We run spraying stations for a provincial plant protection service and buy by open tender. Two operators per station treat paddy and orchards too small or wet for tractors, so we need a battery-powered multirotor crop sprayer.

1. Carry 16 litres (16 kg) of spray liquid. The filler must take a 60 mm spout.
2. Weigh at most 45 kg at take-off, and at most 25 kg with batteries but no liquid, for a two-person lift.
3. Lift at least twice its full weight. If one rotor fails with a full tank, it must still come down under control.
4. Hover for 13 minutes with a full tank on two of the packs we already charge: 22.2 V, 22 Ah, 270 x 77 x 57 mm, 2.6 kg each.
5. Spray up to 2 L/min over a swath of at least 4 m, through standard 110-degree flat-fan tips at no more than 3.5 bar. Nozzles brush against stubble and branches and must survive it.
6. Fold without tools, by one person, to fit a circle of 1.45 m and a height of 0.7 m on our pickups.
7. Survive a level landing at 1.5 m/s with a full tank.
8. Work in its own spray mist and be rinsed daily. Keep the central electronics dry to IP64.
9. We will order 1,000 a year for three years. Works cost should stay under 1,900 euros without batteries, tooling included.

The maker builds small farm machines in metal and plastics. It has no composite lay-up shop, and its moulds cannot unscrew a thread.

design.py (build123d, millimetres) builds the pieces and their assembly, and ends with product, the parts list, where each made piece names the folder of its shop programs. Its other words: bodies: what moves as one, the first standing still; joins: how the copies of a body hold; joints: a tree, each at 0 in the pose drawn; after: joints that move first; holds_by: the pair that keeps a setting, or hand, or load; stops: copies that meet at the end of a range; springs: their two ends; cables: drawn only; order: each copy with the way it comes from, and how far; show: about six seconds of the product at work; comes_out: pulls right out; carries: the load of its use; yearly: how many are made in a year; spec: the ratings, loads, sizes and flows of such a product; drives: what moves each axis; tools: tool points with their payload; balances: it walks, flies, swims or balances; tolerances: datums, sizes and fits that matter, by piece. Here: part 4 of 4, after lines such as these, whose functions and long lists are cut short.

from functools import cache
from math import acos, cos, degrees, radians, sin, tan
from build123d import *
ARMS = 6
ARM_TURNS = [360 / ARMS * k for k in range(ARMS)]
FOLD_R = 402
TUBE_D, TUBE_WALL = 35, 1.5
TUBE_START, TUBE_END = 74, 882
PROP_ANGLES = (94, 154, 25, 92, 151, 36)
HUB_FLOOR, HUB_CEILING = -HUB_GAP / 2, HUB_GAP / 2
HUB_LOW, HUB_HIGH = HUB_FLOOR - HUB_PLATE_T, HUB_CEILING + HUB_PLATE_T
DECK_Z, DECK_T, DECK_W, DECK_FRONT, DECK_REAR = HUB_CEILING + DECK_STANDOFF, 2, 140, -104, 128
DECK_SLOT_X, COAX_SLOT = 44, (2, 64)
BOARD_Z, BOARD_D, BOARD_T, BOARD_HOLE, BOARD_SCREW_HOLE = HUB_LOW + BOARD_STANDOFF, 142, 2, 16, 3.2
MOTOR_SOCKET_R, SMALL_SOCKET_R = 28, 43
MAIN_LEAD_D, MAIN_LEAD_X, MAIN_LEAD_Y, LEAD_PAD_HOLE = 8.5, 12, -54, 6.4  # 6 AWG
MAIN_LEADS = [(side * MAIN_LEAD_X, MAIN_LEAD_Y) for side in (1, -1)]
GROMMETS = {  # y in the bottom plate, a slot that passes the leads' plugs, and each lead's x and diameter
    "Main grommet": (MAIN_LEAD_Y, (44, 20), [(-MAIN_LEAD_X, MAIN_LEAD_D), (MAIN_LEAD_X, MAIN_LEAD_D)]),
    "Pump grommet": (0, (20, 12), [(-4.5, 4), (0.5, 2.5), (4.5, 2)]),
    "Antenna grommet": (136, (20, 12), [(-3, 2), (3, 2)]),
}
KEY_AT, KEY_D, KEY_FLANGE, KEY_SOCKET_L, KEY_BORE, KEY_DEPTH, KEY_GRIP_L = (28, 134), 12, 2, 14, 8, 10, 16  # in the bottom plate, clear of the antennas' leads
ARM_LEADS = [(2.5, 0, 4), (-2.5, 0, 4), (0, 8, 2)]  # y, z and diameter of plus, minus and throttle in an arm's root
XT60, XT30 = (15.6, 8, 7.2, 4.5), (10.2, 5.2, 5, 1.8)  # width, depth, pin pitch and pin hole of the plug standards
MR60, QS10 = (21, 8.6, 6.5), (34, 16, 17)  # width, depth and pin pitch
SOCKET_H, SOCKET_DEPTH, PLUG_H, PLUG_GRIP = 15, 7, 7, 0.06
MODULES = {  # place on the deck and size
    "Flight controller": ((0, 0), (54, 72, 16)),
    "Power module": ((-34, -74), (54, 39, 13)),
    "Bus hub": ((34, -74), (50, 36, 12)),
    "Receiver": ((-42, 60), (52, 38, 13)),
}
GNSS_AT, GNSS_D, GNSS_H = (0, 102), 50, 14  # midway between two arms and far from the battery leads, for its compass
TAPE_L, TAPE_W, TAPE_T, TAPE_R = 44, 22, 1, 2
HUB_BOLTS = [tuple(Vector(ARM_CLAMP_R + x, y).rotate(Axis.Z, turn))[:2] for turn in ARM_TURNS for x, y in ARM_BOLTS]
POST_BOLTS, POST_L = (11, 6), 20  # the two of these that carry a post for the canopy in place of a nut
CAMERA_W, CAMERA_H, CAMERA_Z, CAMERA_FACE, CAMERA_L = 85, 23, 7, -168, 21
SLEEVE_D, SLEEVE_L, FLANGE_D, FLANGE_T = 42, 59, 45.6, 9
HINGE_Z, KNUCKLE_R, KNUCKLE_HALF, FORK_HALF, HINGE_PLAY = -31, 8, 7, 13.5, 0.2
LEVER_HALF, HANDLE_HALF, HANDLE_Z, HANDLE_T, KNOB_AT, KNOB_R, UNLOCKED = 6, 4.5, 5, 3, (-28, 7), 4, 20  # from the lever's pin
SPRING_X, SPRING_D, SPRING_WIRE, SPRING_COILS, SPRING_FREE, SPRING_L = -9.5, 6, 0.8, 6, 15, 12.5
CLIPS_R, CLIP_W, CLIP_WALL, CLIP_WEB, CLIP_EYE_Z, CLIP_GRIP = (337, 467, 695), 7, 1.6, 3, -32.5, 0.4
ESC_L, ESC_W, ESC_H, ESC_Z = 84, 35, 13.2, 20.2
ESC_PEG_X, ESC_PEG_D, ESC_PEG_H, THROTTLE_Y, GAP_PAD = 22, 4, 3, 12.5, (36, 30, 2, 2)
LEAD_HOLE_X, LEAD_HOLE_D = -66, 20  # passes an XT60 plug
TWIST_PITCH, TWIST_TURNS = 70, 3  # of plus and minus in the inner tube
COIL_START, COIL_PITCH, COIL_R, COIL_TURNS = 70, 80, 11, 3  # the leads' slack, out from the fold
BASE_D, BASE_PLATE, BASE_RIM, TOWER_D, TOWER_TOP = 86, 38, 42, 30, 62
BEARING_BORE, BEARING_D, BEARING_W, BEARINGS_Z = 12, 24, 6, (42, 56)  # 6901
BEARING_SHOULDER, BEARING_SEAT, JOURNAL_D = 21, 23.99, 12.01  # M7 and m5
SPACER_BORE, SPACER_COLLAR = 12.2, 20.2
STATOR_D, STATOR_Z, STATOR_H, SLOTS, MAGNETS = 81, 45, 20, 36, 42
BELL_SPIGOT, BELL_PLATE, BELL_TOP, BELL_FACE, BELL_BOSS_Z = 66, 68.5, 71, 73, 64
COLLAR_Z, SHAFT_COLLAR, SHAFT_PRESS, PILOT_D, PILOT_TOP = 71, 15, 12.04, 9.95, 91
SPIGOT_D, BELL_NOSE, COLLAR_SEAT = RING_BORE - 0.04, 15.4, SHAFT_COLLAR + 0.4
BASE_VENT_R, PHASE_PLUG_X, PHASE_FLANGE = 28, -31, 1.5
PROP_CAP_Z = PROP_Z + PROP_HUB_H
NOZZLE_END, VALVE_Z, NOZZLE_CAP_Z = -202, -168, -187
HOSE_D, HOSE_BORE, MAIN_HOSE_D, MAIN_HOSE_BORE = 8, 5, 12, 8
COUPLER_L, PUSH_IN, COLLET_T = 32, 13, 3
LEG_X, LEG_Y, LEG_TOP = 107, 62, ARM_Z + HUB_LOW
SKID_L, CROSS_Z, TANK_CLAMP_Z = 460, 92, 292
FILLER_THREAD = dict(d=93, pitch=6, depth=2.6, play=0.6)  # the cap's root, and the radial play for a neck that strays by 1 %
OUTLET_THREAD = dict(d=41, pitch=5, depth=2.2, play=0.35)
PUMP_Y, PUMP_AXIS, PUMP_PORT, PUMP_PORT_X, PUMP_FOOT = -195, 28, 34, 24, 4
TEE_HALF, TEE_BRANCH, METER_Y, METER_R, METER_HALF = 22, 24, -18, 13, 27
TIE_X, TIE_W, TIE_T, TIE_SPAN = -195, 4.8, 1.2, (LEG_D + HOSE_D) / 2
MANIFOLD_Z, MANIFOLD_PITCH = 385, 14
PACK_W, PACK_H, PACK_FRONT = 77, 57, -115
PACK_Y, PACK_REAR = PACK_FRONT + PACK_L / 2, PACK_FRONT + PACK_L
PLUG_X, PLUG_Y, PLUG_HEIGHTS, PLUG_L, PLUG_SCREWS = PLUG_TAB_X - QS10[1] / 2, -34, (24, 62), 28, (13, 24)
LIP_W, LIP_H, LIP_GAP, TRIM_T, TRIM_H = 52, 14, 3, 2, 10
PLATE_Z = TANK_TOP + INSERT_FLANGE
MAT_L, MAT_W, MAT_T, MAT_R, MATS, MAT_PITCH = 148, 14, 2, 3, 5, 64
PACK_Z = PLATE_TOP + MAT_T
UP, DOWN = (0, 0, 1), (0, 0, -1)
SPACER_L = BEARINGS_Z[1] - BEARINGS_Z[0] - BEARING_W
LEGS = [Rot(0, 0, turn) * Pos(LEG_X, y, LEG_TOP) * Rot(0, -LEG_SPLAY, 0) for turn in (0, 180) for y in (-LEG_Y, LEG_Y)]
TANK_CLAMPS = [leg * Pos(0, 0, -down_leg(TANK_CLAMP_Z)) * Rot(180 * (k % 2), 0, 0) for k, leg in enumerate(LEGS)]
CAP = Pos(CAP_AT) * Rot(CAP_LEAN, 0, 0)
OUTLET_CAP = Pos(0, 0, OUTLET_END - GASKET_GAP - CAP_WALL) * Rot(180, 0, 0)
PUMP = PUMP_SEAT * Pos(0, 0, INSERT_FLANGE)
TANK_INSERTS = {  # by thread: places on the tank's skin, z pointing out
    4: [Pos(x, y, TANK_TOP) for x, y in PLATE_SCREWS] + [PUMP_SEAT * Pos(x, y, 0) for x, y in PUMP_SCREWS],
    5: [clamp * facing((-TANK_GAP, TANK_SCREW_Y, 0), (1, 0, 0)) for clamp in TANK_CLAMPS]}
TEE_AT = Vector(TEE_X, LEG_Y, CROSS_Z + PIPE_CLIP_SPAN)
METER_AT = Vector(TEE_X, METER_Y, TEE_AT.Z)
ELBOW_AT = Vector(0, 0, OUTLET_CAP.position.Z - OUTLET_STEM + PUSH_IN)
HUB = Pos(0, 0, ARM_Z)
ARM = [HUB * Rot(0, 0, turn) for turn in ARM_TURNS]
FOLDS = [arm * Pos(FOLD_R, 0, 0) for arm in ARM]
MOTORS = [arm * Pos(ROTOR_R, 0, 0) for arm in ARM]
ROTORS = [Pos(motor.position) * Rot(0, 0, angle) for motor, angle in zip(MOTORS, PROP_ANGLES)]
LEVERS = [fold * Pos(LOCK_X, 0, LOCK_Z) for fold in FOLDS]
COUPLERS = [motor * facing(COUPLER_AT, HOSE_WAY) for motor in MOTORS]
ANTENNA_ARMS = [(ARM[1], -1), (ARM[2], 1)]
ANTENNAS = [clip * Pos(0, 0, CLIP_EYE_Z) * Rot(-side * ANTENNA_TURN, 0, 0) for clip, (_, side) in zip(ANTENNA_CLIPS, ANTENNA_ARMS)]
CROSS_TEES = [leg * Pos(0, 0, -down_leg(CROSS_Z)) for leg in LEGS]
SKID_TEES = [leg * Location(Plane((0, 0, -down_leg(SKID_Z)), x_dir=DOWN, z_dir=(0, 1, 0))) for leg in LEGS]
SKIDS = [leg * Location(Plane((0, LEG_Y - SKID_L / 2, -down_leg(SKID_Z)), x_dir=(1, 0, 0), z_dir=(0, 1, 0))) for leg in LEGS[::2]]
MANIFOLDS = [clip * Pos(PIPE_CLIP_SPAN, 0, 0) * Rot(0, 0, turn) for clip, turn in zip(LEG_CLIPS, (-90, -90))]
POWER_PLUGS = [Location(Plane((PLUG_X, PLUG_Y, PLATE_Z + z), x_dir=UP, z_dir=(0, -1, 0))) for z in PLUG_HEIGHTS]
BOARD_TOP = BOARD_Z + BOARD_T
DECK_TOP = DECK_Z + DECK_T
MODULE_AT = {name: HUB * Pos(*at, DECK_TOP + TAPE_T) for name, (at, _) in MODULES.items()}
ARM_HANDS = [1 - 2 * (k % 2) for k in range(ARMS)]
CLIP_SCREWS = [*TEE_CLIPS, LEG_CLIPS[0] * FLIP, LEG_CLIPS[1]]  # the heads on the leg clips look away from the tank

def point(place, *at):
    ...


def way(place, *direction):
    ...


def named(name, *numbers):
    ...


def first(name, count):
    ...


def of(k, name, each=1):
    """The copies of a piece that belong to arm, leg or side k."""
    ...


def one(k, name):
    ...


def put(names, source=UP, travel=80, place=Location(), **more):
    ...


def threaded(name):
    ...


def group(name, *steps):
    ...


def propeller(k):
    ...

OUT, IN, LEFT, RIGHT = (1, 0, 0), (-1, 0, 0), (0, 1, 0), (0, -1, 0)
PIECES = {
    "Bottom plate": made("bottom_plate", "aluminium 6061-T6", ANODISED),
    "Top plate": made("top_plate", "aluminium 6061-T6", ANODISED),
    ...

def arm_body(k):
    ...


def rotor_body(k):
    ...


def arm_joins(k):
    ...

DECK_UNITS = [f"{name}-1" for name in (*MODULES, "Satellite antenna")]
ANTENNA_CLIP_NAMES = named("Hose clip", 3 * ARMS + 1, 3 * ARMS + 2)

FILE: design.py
JOINS = [
    *[join for k in range(ARMS) for join in arm_joins(k)],
    *[[standoff, "Bottom plate-1", "press"] for standoff in first("Board standoff", 4)],
    *[[standoff, "Top plate-1", "press"] for standoff in first("Deck standoff", 4) + first("Screw guide", 2)],
    *[[insert, "Canopy-1", "press"] for insert in first("Insert", 2)],
    *[[insert, "Tank-1", "weld"] for insert in first("Small tank insert", 10) + first("Large tank insert", 4)],
    *[join for tape, unit in zip(first("Foam tape", 5), DECK_UNITS) for join in ([tape, "Deck-1", "glue"], [unit, tape, "glue"])],
    *[[f"{grommet}-1", "Bottom plate-1", "snap"] for grommet in GROMMETS],
    *[join for k in range(2) for join in ([one(k, "Small socket"), "Power board-1", "solder"], [one(k, "Small plug"), one(k, "Small socket"), "press"],
                                         [ANTENNA_CLIP_NAMES[k], one(k + 1, "Inner tube"), "press"], [one(k, "Antenna"), ANTENNA_CLIP_NAMES[k], "snap"],
                                         *([one(k, "Tee clip"), held, "clamp"] for held in ("Cross tube-2", "Hose tee-1")),
                                         *([one(k, "Leg clip"), held, "clamp"] for held in (one(k + 1, "Leg"), one(k, "Manifold"))),
                                         [one(k, "Edge trim"), "Battery plate-1", "glue"], [one(k, "Strap"), "Battery plate-1", "tie"],
                                         [one(k, "Strap"), "Battery-1", "tie"], [one(k, "Strap"), "Battery-2", "tie"])],
    *[join for k in range(4) for join in ([one(k, "Tank clamp"), one(k, "Leg"), "clamp"], [one(k, "Foot"), one(k // 2, "Skid"), "press"])],
    *[[mat, "Battery plate-1", "glue"] for mat in first("Battery mat", MATS)],
    ["Canopy seal-1", "Bottom plate-1", "glue"], ["Camera seal-1", "Canopy-1", "glue"],
    ["Key socket-1", "Bottom plate-1", "glue"], ["Arming key-1", "Key socket-1", "press"],
    ["Roof plug-1", "Canopy-1", "snap"], ["Vent valve-1", "Filler cap-1", "snap"], ["Cap gasket-1", "Filler cap-1", "press"], ["Strainer-1", "Outlet cap-1", "press"],
    ["Elbow-1", "Outlet cap-1", "press"], ["Suction hose-1", "Elbow-1", "press"], ["Suction hose-1", "Pump-1", "press"], ["Pressure hose-1", "Pump-1", "press"], ["Pressure hose-1", "Flow meter-1", "press"],
    ["Meter hose-1", "Flow meter-1", "press"], ["Meter hose-1", "Hose tee-1", "press"],
    ["Battery plug-1", "Red socket-1", "press"], ["Battery plug-2", "Black socket-1", "press"], ["Cable tie-1", "Cross tube-2", "tie"],
]


def arm_steps(k):
    """Builds motor, fold and arm k aside, draws its harness in with both plugs on, and lays it on the bottom plate."""
    arm, n = ARM[k], k + 1
    add_one = lambda name, source, travel=80: put(one(k, name), source, travel, arm)
    bearings = list(zip(of(k, "Bearing outer ring", 2), of(k, "Bearing inner ring", 2)))
    washers, clips, tube_screws, clamps = of(k, "Pivot washer", 2), of(k, "Hose clip", 3), of(k, "Tube screw", 2), of(k, "Arm clamp", 2)
    return [
        group(f"rotor {n}", add_one("Bell", UP), add_one("Shaft", UP), add_one("Flux ring", DOWN), add_one("Magnet ring", DOWN)),
        group(f"motor {n}", add_one("Motor base", UP), put(list(bearings[0]), DOWN), add_one("Bearing spacer", UP), put(list(bearings[1])),
              put([one(k, name) for name in ("Stator", "Winding", "Phase plug")]), put(f"@rotor {n}"), add_one("Shim", DOWN), add_one("Circlip", DOWN)),
        group(f"fold {n}", add_one("Inner fold half", UP), add_one("Outer fold half", OUT), put(of(k, "Tube insert", 2), UP, 30), put(of(k, "Friction washer", 2), DOWN, 30),
              put(washers[0], LEFT, 30, arm), add_one("Pivot bolt", LEFT), put(washers[1], RIGHT, 30, arm), add_one("Disc spring", RIGHT), add_one("Pivot nut", RIGHT)),
        group(f"drop {n}", add_one("Drop tube", UP), put([one(k, name) for name in ("Nozzle body", "Nozzle tip", "Nozzle cap", "Nozzle ring")], DOWN), threaded(one(k, "Drop hose")),
              put([one(k, "Coupler"), *of(k, "Coupler ring", 2)], UP, 40, COUPLERS[k])),
        group(f"arm {n}", put(f"@fold {n}"), add_one("Inner tube", IN), add_one("Outer tube", OUT), put(tube_screws), *bolt_steps(of(k, "Pinch screw", 4), of(k, "Pinch nut", 4), arm),
              add_one("Lock spring", UP, 30), add_one("Lock lever", UP, 30), add_one("Lock pin", LEFT, 30), add_one("Lock clip", UP, 15),
              put(clips[0], IN, 300, arm), put(clips[1], OUT, 450, arm), put(clips[2], OUT, 220, arm),
              *([put(ANTENNA_CLIP_NAMES[k - 1], IN, 300, arm)] if k in (1, 2) else []), add_one("Root boot", IN, 160),
              add_one("Tube grommet", UP, 30), add_one("Lead seal", IN, 30), add_one("Motor mount", UP), put([one(k, "Motor controller"), one(k, "Arm lamp")]), add_one("Controller plug", IN, 40),
              add_one("Gap pad", UP), put(f"@motor {n}"), put(of(k, "Motor screw", 4), DOWN), add_one("Mount clamp", DOWN), put(of(k, "Clamp screw", 4), DOWN),
              add_one("Foam pad", UP), add_one("End cap", OUT), add_one("Drop holder", DOWN), put(of(k, "Holder bush", 2), DOWN), put(of(k, "Holder screw", 2), DOWN), put(f"@drop {n}", DOWN),
              put(clamps[0], UP, 30), put(clamps[1], DOWN, 30)),
        put(f"@arm {n}"), put(of(k, "Arm bolt", 4), DOWN), put(one(k, "Motor plug"))]


def bolt_steps(bolts, nuts, place):
    return [put(bolts, LEFT, 50, place), put(nuts, RIGHT, 12, place)]


def cross_steps(j):
    """Cross tube j between the front or the rear pair of legs; the rear one carries the hose tee."""
    legs, inward = ((0, 3), 1) if j == 0 else ((1, 2), -1)
    inner, outer = ([one(k, f"{'Left' if (k < 2) == (side > 0) else 'Right'} tee half") for k in legs] for side in (inward, -inward))
    tee = [put("Tee clip-1", OUT, 120), put(["Hose tee-1", "Tee ring-1"], OUT, 20), put("Tee clip-2", OUT, 90)] if j else []
    return [group(f"cross frame {j + 1}", put(one(j, "Cross tube")), *tee, put(inner, (0, inward, 0), 30)), {"put": [f"@cross frame {j + 1}"], "path": [(0, 25 * inward, 0), (0, 0, -120)]},
            put(outer, (0, -inward, 0), 30), *[step for k in legs for step in bolt_steps(of(k, "Cross bolt", 2), of(k, "Cross nut", 2), CROSS_TEES[k])]]


def skid_steps(j):
    legs = (2 * j, 2 * j + 1)
    return [group(f"skid {j + 1}", put(one(j, "Skid")), *[step for k, source in zip(legs, (DOWN, UP)) for step in (
        put(one(k, "Skid tee"), source, 220, SKIDS[j]), *bolt_steps(of(k, "Skid bolt", 2)[1], of(k, "Skid nut", 2)[1], SKID_TEES[k]), put(one(k, "Foot"), source, 120, SKIDS[j]))]),
        put(f"@skid {j + 1}", DOWN, 60, LEGS[2 * j]), *[step for k in legs for step in bolt_steps(of(k, "Skid bolt", 2)[0], of(k, "Skid nut", 2)[0], SKID_TEES[k])]]


def leg_steps(k):
    leg = LEGS[k]
    return [put(one(k, "Leg"), DOWN, 520, leg), {"put": [one(k, "Leg bolt")], "path": [way(leg, 0, 38, 0), way(leg, 60, 0, -60), way(leg, 250, 0, -90)]}, put(one(k, "Leg nut"), RIGHT, 20, leg)]


PUMP_PARTS = ["Pump-1", "Pump rotor-1", "Pressure knob-1", *first("Pump ring", 2)]
ORDER = [
    put("Bottom plate-1"), put(first("Board standoff", 4), DOWN, 30), put("Canopy seal-1"), put([f"{grommet}-1" for grommet in GROMMETS], DOWN, 20), put("Key socket-1", DOWN, 20),
    group("board", put("Power board-1"), put(first("Motor socket", ARMS) + first("Small socket", 2))), put("@board"), put(first("Board screw", 4)), put(first("Small plug", 2)),
    put(first("Leg spacer", 12)), put(first("Leg socket", 4), DOWN), put(first("Socket screw", 12), DOWN, 20),
    *[step for k in range(ARMS) for step in arm_steps(k)],
    group("top", put("Top plate-1"), put(first("Deck standoff", 4) + first("Screw guide", 2), DOWN, 30)), put("@top"),
    put(first("Arm nut", len(HUB_BOLTS) - len(POST_BOLTS)) + first("Canopy post", 2) + first("Spacer screw", 12), UP, 30),
    *[put(one(k, "Antenna"), OUT, 14, ANTENNAS[k]) for k in range(2)],
    group("tank", put("Tank-1"), put(first("Small tank insert", 6)), put(named("Small tank insert", 7, 8, 9, 10), UP, 30, PUMP),
          *[put(one(k, "Large tank insert"), UP, 30, place) for k, place in enumerate(TANK_INSERTS[5])],
          group("outlet", put("Outlet cap-1"), put("Strainer-1", UP, 25)), put("@outlet", DOWN, 45, lead=OUTLET_THREAD["pitch"], at=point(OUTLET_CAP)), put(["Elbow-1", *first("Elbow ring", 2)], DOWN),
          put(PUMP_PARTS, UP, 60, PUMP), put(first("Pump screw", 4), UP, 60, PUMP), threaded("Suction hose-1"),
          put("Battery plate-1"), put(first("Plate screw", 6)), put(first("Battery mat", MATS)), put(first("Edge trim", 2)),
          *[put(one(k, name), UP, 40, place) for k, place in enumerate(TANK_INSERTS[5]) for name in ("Tank clamp", "Tank screw")]),
    *leg_steps(2), *leg_steps(3), put("Leg clip-2", DOWN, 420, LEGS[2]), put("@tank", DOWN, 420, LEGS[2]),
    *leg_steps(0), put("Leg clip-1", LEFT, 60), *leg_steps(1), *[put(one(k, "Tank clamp screw"), OUT, 30, TANK_CLAMPS[k]) for k in range(4)], *cross_steps(0), *cross_steps(1),
    *skid_steps(0), *skid_steps(1),
    put(["Red socket-1", "Black socket-1"], RIGHT, 30), put(first("Plug screw", 4), OUT, 30),
    put("Meter hose-1", RIGHT, 20), put(["Flow meter-1", *first("Meter ring", 2)], RIGHT, 20), threaded("Pressure hose-1"),
    *[put(one(j, "Manifold"), UP, 25, place) for j, place in enumerate(MANIFOLDS)],
    *[step for n, place in enumerate(CLIP_SCREWS) for step in bolt_steps(one(n, "Clip screw"), one(n, "Clip nut"), place)], {"put": ["Cable tie-1"], "in_place": "tied"},
    put("Deck-1"), put(first("Deck screw", 4)), put(first("Foam tape", 5)), put(DECK_UNITS),
    group("canopy", put("Canopy-1"), put(first("Insert", 2), DOWN), put("Roof plug-1"), put(["Camera-1", *first("Camera lamp", 2)], RIGHT), put(first("Camera screw", 2), DOWN, 30),
          put("Camera seal-1", LEFT, 15)),
    put("@canopy", UP, 120), put(first("Canopy screw", 2)), put(first("Nose screw", 2), DOWN, 60),
    put(first("Spray disc", ARMS)), put(first("Propeller seat", ARMS)), put([propeller(k) for k in range(ARMS)]), put(first("Propeller cap", ARMS)), put(first("Propeller screw", 4 * ARMS)),
    *[{"put": [pack], "path": [(0, 0, LIP_H), (0, 400, 0)]} for pack in first("Battery", 2)], *[{"put": [strap], "in_place": "tied"} for strap in first("Strap", 2)],
    put(first("Battery plug", 2), LEFT, 30), put("Arming key-1", DOWN, 15),
    group("cap", put("Filler cap-1"), put("Vent valve-1", UP, 30, CAP), put("Cap gasket-1", DOWN, 40, CAP)), put("@cap", UP, 25, CAP, lead=FILLER_THREAD["pitch"], at=point(CAP)),
]


def stop(at, direction=None, place=Location(), body="frame"):
    """A point on a cable's way."""
    return body, point(place, *at), direction and way(place, *direction)


def cable(d, finish, *stops):
    """Where a point gives no direction, the cable runs on smoothly."""
    spots = [Vector(at) for _, at, _ in stops]
    runs = [(b - a).normalized() for a, b in zip(spots, spots[1:])]
    ways = [Vector(given) if given else runs[max(i - 1, 0)] + runs[min(i, len(runs) - 1)] for i, (_, _, given) in enumerate(stops)]
    return {"d": d, "finish": finish, "through": [[body, at, [round(v, 4) for v in w.normalized()]] for (body, at, _), w in zip(stops, ways)]}


RED, DARK, GREY = "#c8322d plastic", "black rubber", "grey rubber"
PLUG_TOP = BOARD_TOP + SOCKET_H + PLUG_H
FC_HALF, FC_MID = MODULES["Flight controller"][1][0] / 2, DECK_TOP + TAPE_T + 8
HOSE_ROUTES = {  # arm: manifold, its outlet, and the way to the arm
    0: (0, 1, [(152, 72, 462), (180, 34, 486)]), 1: (0, 0, [(124, 102, 464), (114, 160, 487)]), 5: (0, -1, [(104, 68, 452), (88, 20, 472), (85, -60, 474), (92, -140, 484)]),
    3: (1, 1, [(-152, 72, 462), (-180, 34, 486)]), 2: (1, 0, [(-124, 102, 464), (-114, 160, 487)]), 4: (1, -1, [(-104, 68, 452), (-88, 20, 478), (-80, -60, 492), (-92, -140, 488)])}


def arm_cables(k):
    arm, motor, outer = ARM[k], MOTORS[k], f"arm {k + 1}"
    lane = lambda r, angle: (r * cos(radians(angle)), r * sin(radians(angle)))
    sealed, middle = TUBE_START + 12, ESC_Z + ESC_H / 2

    def down_the_arm(y, z, twist, bearing):
        """Through the seal and across the fold; a loose coil then holds the 50 mm that folding draws out."""
        across = (lane(5, bearing)[0], lane(5, bearing)[1] - 4)
        coil = [stop((FOLD_R + COIL_START + COIL_PITCH * i / 4, *lane(min(COIL_R, 3 + 3 * min(i, 4 * COIL_TURNS - i)), bearing + 90 * i)), None, arm, outer) for i in range(1, 4 * COIL_TURNS)]
        return [stop((TUBE_START - 2, y, z), OUT, arm), stop((sealed, y, z), OUT, arm), *twist, stop((FOLD_R - SLEEVE_L, *across), OUT, arm), stop((FOLD_R + SLEEVE_L, *across), OUT, arm, outer), *coil]

    power = []
    for side, colour, (y, z, d) in zip((1, -1), (RED, DARK), ARM_LEADS):
        pin, twist = side * XT60[2] / 2, [stop((sealed + TWIST_PITCH * i / 4, *lane(y, 90 * i)), None, arm) for i in range(1, 4 * TWIST_TURNS + 1)]
        power.append(cable(d, colour, stop((MOTOR_SOCKET_R, pin, PLUG_TOP), UP, arm), stop((MOTOR_SOCKET_R + 14, y, PLUG_TOP + 13), OUT, arm), *down_the_arm(y, z, twist, 90 - side * 120),
                           stop((-100, y, 0), OUT, motor, outer), stop((LEAD_HOLE_X, y, TUBE_D / 2 - 1), (1, 0, 1), motor, outer), stop((-ESC_L / 2 - PLUG_H, pin, middle), OUT, motor, outer)))
    side, row, (y, z, d) = (1 if k in (0, 1, 5) else -1), {0: 0, 3: 0, 1: 1, 2: 1, 4: -1, 5: -1}[k], ARM_LEADS[2]
    signal = cable(d, GREY, stop((side * FC_HALF, row * 10 + 4 * (not row), FC_MID), (side, 0, 0), HUB), stop((side * (DECK_SLOT_X - 4), row * 14 + 4 * (not row), DECK_Z), (0, row * 0.3, -1), HUB),
                   stop((54, y, z + 11), (1, 0, -0.6), arm), *down_the_arm(y, z, [stop((sealed + TWIST_PITCH * TWIST_TURNS, y, z), OUT, arm)], 90),
                   stop((-102, 0, 6), OUT, motor, outer), stop((LEAD_HOLE_X - 5, 2, TUBE_D / 2 - 1), (1, 0.2, 1.2), motor, outer), stop((-ESC_L / 2, THROTTLE_Y, middle), OUT, motor, outer))
    phases = [cable(3, DARK, stop((PHASE_PLUG_X, y, BASE_PLATE + PHASE_FLANGE), UP, motor, outer), stop((PHASE_PLUG_X, y, STATOR_Z - 2.4), UP, motor, outer)) for y in (-MR60[2], 0, MR60[2])]
    manifold, outlet, route = HOSE_ROUTES[k]
    under = HINGE_Z - KNUCKLE_R - HOSE_D / 2 + 1
    spray = cable(HOSE_D, "clear", stop((outlet * MANIFOLD_PITCH * (1 - 2 * manifold), 0, 34), UP, MANIFOLDS[manifold]), *map(stop, route), stop((255, 0, -36), (1, 0, 0.1), arm),
                  stop((CLIPS_R[0] - 6, 0, CLIP_EYE_Z), OUT, arm), stop((CLIPS_R[0] + 4, 0, CLIP_EYE_Z), OUT, arm), stop((FOLD_R - 30, 0, under), (1, 0, -0.3), arm),
                  stop((FOLD_R + 30, 0, under), (1, 0, 0.3), arm, outer), stop((CLIPS_R[1] - 4, 0, CLIP_EYE_Z), OUT, arm, outer),
                  stop((CLIPS_R[2] + 4, 0, CLIP_EYE_Z), OUT, arm, outer), stop((0, 0, COUPLER_L + COLLET_T), DOWN, COUPLERS[k], outer))
    return [*power, signal, *phases, spray]


def module_port(name, side, y=0):
    """A socket at one end of a module, and the way out of it."""
    length, _, height = MODULES[name][1]
    return (side * length / 2, y, height / 2), (side, 0, 0), MODULE_AT[name]


def into(at, direction, place):
    return stop(at, tuple(-v for v in direction), place)


def down_the_leg(y):
    return [stop((25, 12 + y, 468)), stop((90, 32 + y, 448)), stop((160, 36 + y, 378)), stop((196, 38 + y, 292)), stop((222, 38 + y, 205))]


def over_deck(x, y, direction=None, height=7):
    return stop((x, y, DECK_TOP + height), direction, HUB)


def through_floor(grommet, lead, way=DOWN):
    """A lead's straight run through its grommet, and through the power board if that lies above."""
    y, _, leads = GROMMETS[grommet]
    return [stop((leads[lead][0], y, z), way, HUB) for z in (BOARD_TOP + 4, HUB_LOW - 4)[::-way[2]]]


def pole(plug, sign, end):
    """Where the lead of the plus (1) or minus (-1) pole leaves a battery socket (end 1) or plug (end -1), and its way out."""
    return (sign * QS10[2] / 2, 0, end * PLUG_L), (0, 0, end), POWER_PLUGS[plug]


def pack_lead(j, sign):
    """From the rear of pack j to its plug, close beside its mate and crossing it once."""
    x, z, level, half = (2 * j - 1) * PACK_W / 2, PACK_Z + PACK_H / 2, PLATE_Z + PLUG_HEIGHTS[j], sign * (MAIN_LEAD_D + 0.5) / 2
    behind, side = PACK_REAR + 28 + 12 * j, PLUG_X - 3
    turn = [stop((x - 32, behind, z + 6 - half), (-1, 0, 0.3))] * j + [stop((side + 28 + 8 * j, behind, level - half), IN)]
    return cable(MAIN_LEAD_D, RED if sign > 0 else DARK, stop((x, PACK_REAR, z - half), LEFT), *turn, stop((side, PACK_REAR, level - half), RIGHT), stop((side, 130, level - half), RIGHT),
                 *[stop((side - half * sin(radians(a)), y, level - half * cos(radians(a)))) for a, y in ((45, 108), (90, 86), (135, 64))], into(*pole(j, sign, -1)))


# Supply rails and what hangs on them:
#   44.4 V from two like 6S 22 Ah packs in series: about 100 A hovering full, 312 A for seconds. 6 AWG leads, and for each pack one keyed two-pole QS10 (180 A, 400 A peak),
#   which is the isolator. The series link joins the two sockets, so no plug fits another plug or goes in reversed. A main fuse would drop the aircraft; each branch has its own.
#     Motors 1 to 6: 17 A each, 52 A peak. 60 A fuse, XT60, twisted 12 AWG pair through the arm, XT60, 80 A controller, MR60, three phase leads. No brake or encoder.
#     Pump: 1.4 A, with its own controller. 5 A fuse, XT30, lead down the right rear leg.
#     Power module: 0.7 A. 5 A fuse, XT30.
#   5 V 3 A from the power module: flight controller, satellite antenna and compass, flow meter.
#   12 V 2 A from the power module: bus hub, receiver, camera and its lamps.
#   Signals: one throttle lead from the flight controller to each motor controller and to the pump; pulses from the flow meter; two coaxial leads to the whips.
#   There is no stop button: the pilot disarms by radio, and each controller stops when its throttle pulse is lost.
#   The arming key closes an input of the flight controller, which reads it only before take-off and disarms by itself after each landing.
CABLES = [
    *[c for k in range(ARMS) for c in arm_cables(k)],
    *[cable(MAIN_LEAD_D, colour, stop(*pole(plug, sign, 1)), *way_up, stop((*at, HUB_LOW - 2), UP, HUB), stop((*at, BOARD_Z), UP, HUB)) for colour, plug, sign, at, way_up in (
        (RED, 0, 1, MAIN_LEADS[0], (stop((-85, -95, 446), (0, 1, 10)), stop((-45, -85, 473), (9, 2, -4)))),
        (DARK, 1, -1, MAIN_LEADS[1], (stop((-73, -89, 448), (7, 0, 8)), stop((-34, -68, 477), (3, 1, 0)))))],
    cable(MAIN_LEAD_D, DARK, stop(*pole(0, -1, 1)), stop((PLUG_X - 6, -90, PLATE_Z + sum(PLUG_HEIGHTS) / 2), UP), into(*pole(1, 1, 1))),
    *[pack_lead(j, sign) for j in range(2) for sign in (1, -1)],
    cable(4, DARK, stop((0, SMALL_SOCKET_R, PLUG_TOP), UP, HUB), stop((-2, 21, 25), RIGHT, HUB), stop((-4.5, 0, 4), DOWN, HUB), *through_floor("Pump grommet", 0), *down_the_leg(0),
          stop((160, 10, 165)), stop((70, -75, 152)), stop((12, -75, PUMP_AXIS), LEFT, PUMP)),
    cable(2, GREY, stop(*module_port("Flight controller", 1, 15)), stop((DECK_SLOT_X + 3, 18, DECK_Z), DOWN, HUB), stop((26, 9, 24), IN, HUB), stop((4.5, 0, 4), DOWN, HUB),
          *through_floor("Pump grommet", 2), *down_the_leg(4), stop((160, 14, 163)), stop((68, -72, 150)), stop((7, -75, PUMP_AXIS), LEFT, PUMP)),
    cable(2.5, DARK, stop(*module_port("Flight controller", 1, -5)), stop((DECK_SLOT_X + 2, -5, DECK_Z + 1), DOWN, HUB), stop((24, -6, 24), IN, HUB), stop((0.5, 0, 4), DOWN, HUB),
          *through_floor("Pump grommet", 1), *down_the_leg(-5), stop((212, 0, 140)), stop(METER_AT + Vector(METER_R, 0, 4), IN)),
    cable(3, RED, stop((0, -SMALL_SOCKET_R, PLUG_TOP), UP, HUB), stop((0, -SMALL_SOCKET_R, DECK_Z), UP, HUB), over_deck(4, -60, RIGHT, 12), into(*module_port("Power module", 1))),
    cable(2.5, GREY, stop(*module_port("Power module", -1, 10)), over_deck(-71, -54, LEFT), over_deck(-50, -33, None, 8), into(*module_port("Flight controller", -1, -25))),
    cable(2.5, GREY, stop(*module_port("Bus hub", 1, 10)), over_deck(70, -54, LEFT), over_deck(50, -33, None, 8), into(*module_port("Flight controller", 1, -25))),
    cable(2.5, GREY, stop(*module_port("Power module", 1, -10)), into(*module_port("Bus hub", -1, -10))),
    *[cable(2.5, GREY, stop(*module_port("Receiver", -1, port)), over_deck(x, y + 12, RIGHT), over_deck(x + 14, y, OUT, 8), into(*module_port("Flight controller", -1, y - 3)))
      for port, x, y in ((-10, -78, 28), (0, -86, 19))],
    cable(2.5, RED, stop(*module_port("Power module", -1)), over_deck(-78, -58, LEFT, 3), over_deck(-78, 20, LEFT, 1), over_deck(-82, 56, LEFT, 2), into(*module_port("Receiver", -1, 10))),
    cable(2.5, DARK, over_deck(GNSS_AT[0] + 15, GNSS_AT[1] - 20, (3, -4, 0), 6), over_deck(39, 37, RIGHT, 9), into(*module_port("Flight controller", 1, 25))),
    cable(2, GREY, stop(*module_port("Flight controller", 1, -15)), over_deck(57, 8, LEFT, 13), over_deck(58, 50, LEFT, 14), over_deck(38, 108, (-1, 5, 0), 9),
          stop((KEY_AT[0], 136, 35), (0, 1, -1), HUB), stop((KEY_AT[0], 144, 18), DOWN, HUB), stop((*KEY_AT, HUB_LOW + KEY_SOCKET_L), DOWN, HUB)),
    cable(2.5, RED, stop((-3, CAMERA_FACE + CAMERA_L, CAMERA_Z + 8), LEFT, HUB), stop((-3, -124, HUB_HIGH), (0, 1, 1), HUB), over_deck(-16, -101, (-1, 0.2, 0)), over_deck(-58, -101, IN),
          over_deck(-70, -92, LEFT), into(*module_port("Power module", -1, -10))),
    cable(2.5, DARK, stop((3, CAMERA_FACE + CAMERA_L, CAMERA_Z + 8), LEFT, HUB), stop((3, -124, HUB_HIGH), (0, 1, 1), HUB), over_deck(16, -101, (1, 0.2, 0)), over_deck(56, -100, OUT),
          over_deck(76, -70, LEFT, 5), over_deck(70, 20, LEFT, 5), over_deck(36, 50, IN, 4), into(*module_port("Receiver", 1, -10))),
    *[cable(2, DARK, stop((-CLIP_W, 0, 0), IN, antenna), stop((200, side * 30, -32), IN, arm), stop((-side * 22, 146, -42), (side, -0.5, 0), HUB), *through_floor("Antenna grommet", lead, UP),
            stop((-side * 3, 128, HUB_CEILING - 2), (0, -0.6, 1), HUB), stop((-side * 3, 108, DECK_Z - 4), RIGHT, HUB), stop((2 - side * 2, y + 14, DECK_Z - 4), RIGHT, HUB),
            stop((2 - side * 2, y + 3, DECK_TOP + 1), (-0.3, -0.4, 1), HUB), into(*module_port("Receiver", 1, y - MODULES["Receiver"][0][1])))
      for antenna, (arm, side), lead, y in zip(ANTENNAS, ANTENNA_ARMS, (1, 0), (60, 70))],
    cable(HOSE_D, "clear", stop(TEE_AT + Vector(TEE_HALF, 0, 0), OUT), stop((226, 80, 150), (0, 0.4, 1)), stop((212, 98, 215)), stop((186, 100, 290)), stop((0, 0, -14), UP, MANIFOLDS[0])),
    cable(HOSE_D, "clear", stop(TEE_AT - Vector(TEE_HALF, 0, 0), IN), stop((TIE_X, LEG_Y, CROSS_Z + TIE_SPAN), IN), stop((-228, 88, 145)), stop((-212, 98, 215)), stop((-186, 100, 290)),
          stop((0, 0, -14), UP, MANIFOLDS[1])),
]

STACK_BAND = 0.02  # on the bearings' shoulders and their spacer, which must match within the bearings' end play
TOLERANCES = {
    "Motor base": {"features": [{"at": [(BEARING_SHOULDER + BEARING_D) / 4, 0, z], "place": STACK_BAND} for z in (BEARINGS_Z[0] + BEARING_W, BEARINGS_Z[1])]},
    "Bearing spacer": {"datums": [[(SPACER_BORE + BELL_NOSE) / 4, 0, 0]], "features": [{"at": [(SPACER_BORE + BELL_NOSE) / 4, 0, SPACER_L], "place": STACK_BAND}]},
    "Shaft": {"features": [{"at": [SHAFT_PRESS / 2, 0, BELL_SPIGOT], "size": "js7"}]},
    "Bell": {"features": [{"at": [BEARING_BORE / 2, 0, BELL_SPIGOT], "size": "H7"}]}}

NUMBERS = range(1, ARMS + 1)
FOLDED = 90
STOWED = 98  # blades at this angle to their arms lap past each other when all six arms hang
product = {
    "name": "Six-rotor 16 litre crop spraying drone",
    "yearly": 1000,
    "pieces": PIECES,
    "bodies": {"frame": ["Bottom plate-1"], **{f"arm {k + 1}": arm_body(k) for k in range(ARMS)}, **{f"rotor {k + 1}": rotor_body(k) for k in range(ARMS)},
               **{f"lever {k + 1}": [one(k, "Lock lever")] for k in range(ARMS)},
               "pump rotor": ["Pump rotor-1"], "cap": ["Filler cap-1", "Cap gasket-1", "Vent valve-1"]},
    "joins": JOINS,
    "tolerances": TOLERANCES,
    "joints": [
        *[{"name": f"lock {n}", "type": "hinge", "on": "frame", "moves": f"lever {n}", "at": point(lever), "axis": way(lever, *RIGHT), "range": [0, UNLOCKED]} for n, lever in zip(NUMBERS, LEVERS)],
        *[{"name": f"fold {n}", "type": "hinge", "on": "frame", "moves": f"arm {n}", "at": point(fold, 0, 0, HINGE_Z), "axis": way(fold, *LEFT), "range": [0, FOLDED],
           "after": {f"lock {n}": UNLOCKED}, "holds_by": [f"Lock lever-{n}", f"Outer fold half-{n}"]} for n, fold in zip(NUMBERS, FOLDS)],
        *[{"name": f"rotor {n}", "type": "hinge", "on": f"arm {n}", "moves": f"rotor {n}", "at": point(motor, 0, 0, BEARINGS_Z[1]), "axis": UP} for n, motor in zip(NUMBERS, MOTORS)],
        {"name": "pump", "type": "hinge", "on": "frame", "moves": "pump rotor", "at": point(PUMP, 0, 0, PUMP_AXIS), "axis": way(PUMP, *LEFT)},
        {"name": "filler cap", "type": "screw", "on": "frame", "moves": "cap", "at": point(CAP), "axis": way(CAP, *UP), "pitch": FILLER_THREAD["pitch"], "range": [0, 1080], "comes_out": True}],
    "stops": [{"joint": f"{joint} {n}", "at": angle, "between": [f"{piece}-{n}", f"Inner fold half-{n}"]}
              for n in NUMBERS for joint, piece, end in (("fold", "Outer fold half", FOLDED), ("lock", "Lock lever", UNLOCKED)) for angle in (0, end)],
    "springs": [{"copy": f"Lock spring-{n}", "from": ["frame", point(lever, SPRING_X, 0, HANDLE_Z - SPRING_L)], "to": [f"lever {n}", point(lever, SPRING_X, 0, HANDLE_Z)]} for n, lever in zip(NUMBERS, LEVERS)],
    "drives": [*[{"joint": f"rotor {n}", "by": [f"Stator-{n}", f"Magnet ring-{n}"], "rated": 2.2, "peak": 5, "speed": 24000, "brake": False} for n in NUMBERS],
               {"joint": "pump", "by": ["Pump-1", "Pump rotor-1"], "rated": 0.15, "peak": 0.3, "speed": 18000, "brake": False}],
    "tools": [{"on": "Tank-1", "at": [0, 0, 275], "payload_kg": 16}],
    "carries": [{"on": ["Tank-1"], "newtons": 160}],
    "balances": True,
    "cables": CABLES,
    "order": ORDER,
    "show": [
        {"move": {**{f"lock {n}": UNLOCKED for n in NUMBERS}, **{f"rotor {n}": (STOWED + turn - angle) % 180 for n, turn, angle in zip(NUMBERS, ARM_TURNS, PROP_ANGLES)}}, "seconds": 0.6},
        {"move": {f"fold {n}": FOLDED for n in NUMBERS}, "seconds": 1},
        {"move": {f"fold {n}": 0 for n in NUMBERS}, "seconds": 1},
        {"move": {f"lock {n}": 0 for n in NUMBERS}, "seconds": 0.6},
        {"move": {f"rotor {n}": hand * 360 for n, hand in zip(NUMBERS, ARM_HANDS)}, "seconds": 0.8},
        {"move": {**{f"rotor {n}": hand * 2520 for n, hand in zip(NUMBERS, ARM_HANDS)}, "pump": 2160}, "seconds": 2.5, "steady": True}],
    "spec": {
        "grams": 22300,  # 38.3 kg at take-off, less 16 kg of liquid
        "volts": 44.4, "watts": 4200, "run_hours": 0.22,
        "loads": [{"on": propeller(0), "newtons": 147, "way": UP, "at": point(ROTORS[0], 0, 0, PROP_CAP_Z)}],
        "flows": [{"of": "water", "bar": 3.5, "in": point(Pos(ELBOW_AT), 0, 0, 2), "out": point(Pos(TEE_AT), TEE_HALF - 2, 0, 0), "bore": 5},
                  {"of": "water", "bar": 3.5, "in": point(COUPLERS[0], 0, 0, COUPLER_L - 2), "out": point(MOTORS[0], 0, 0, NOZZLE_END - 6), "bore": 0.7}]},
}
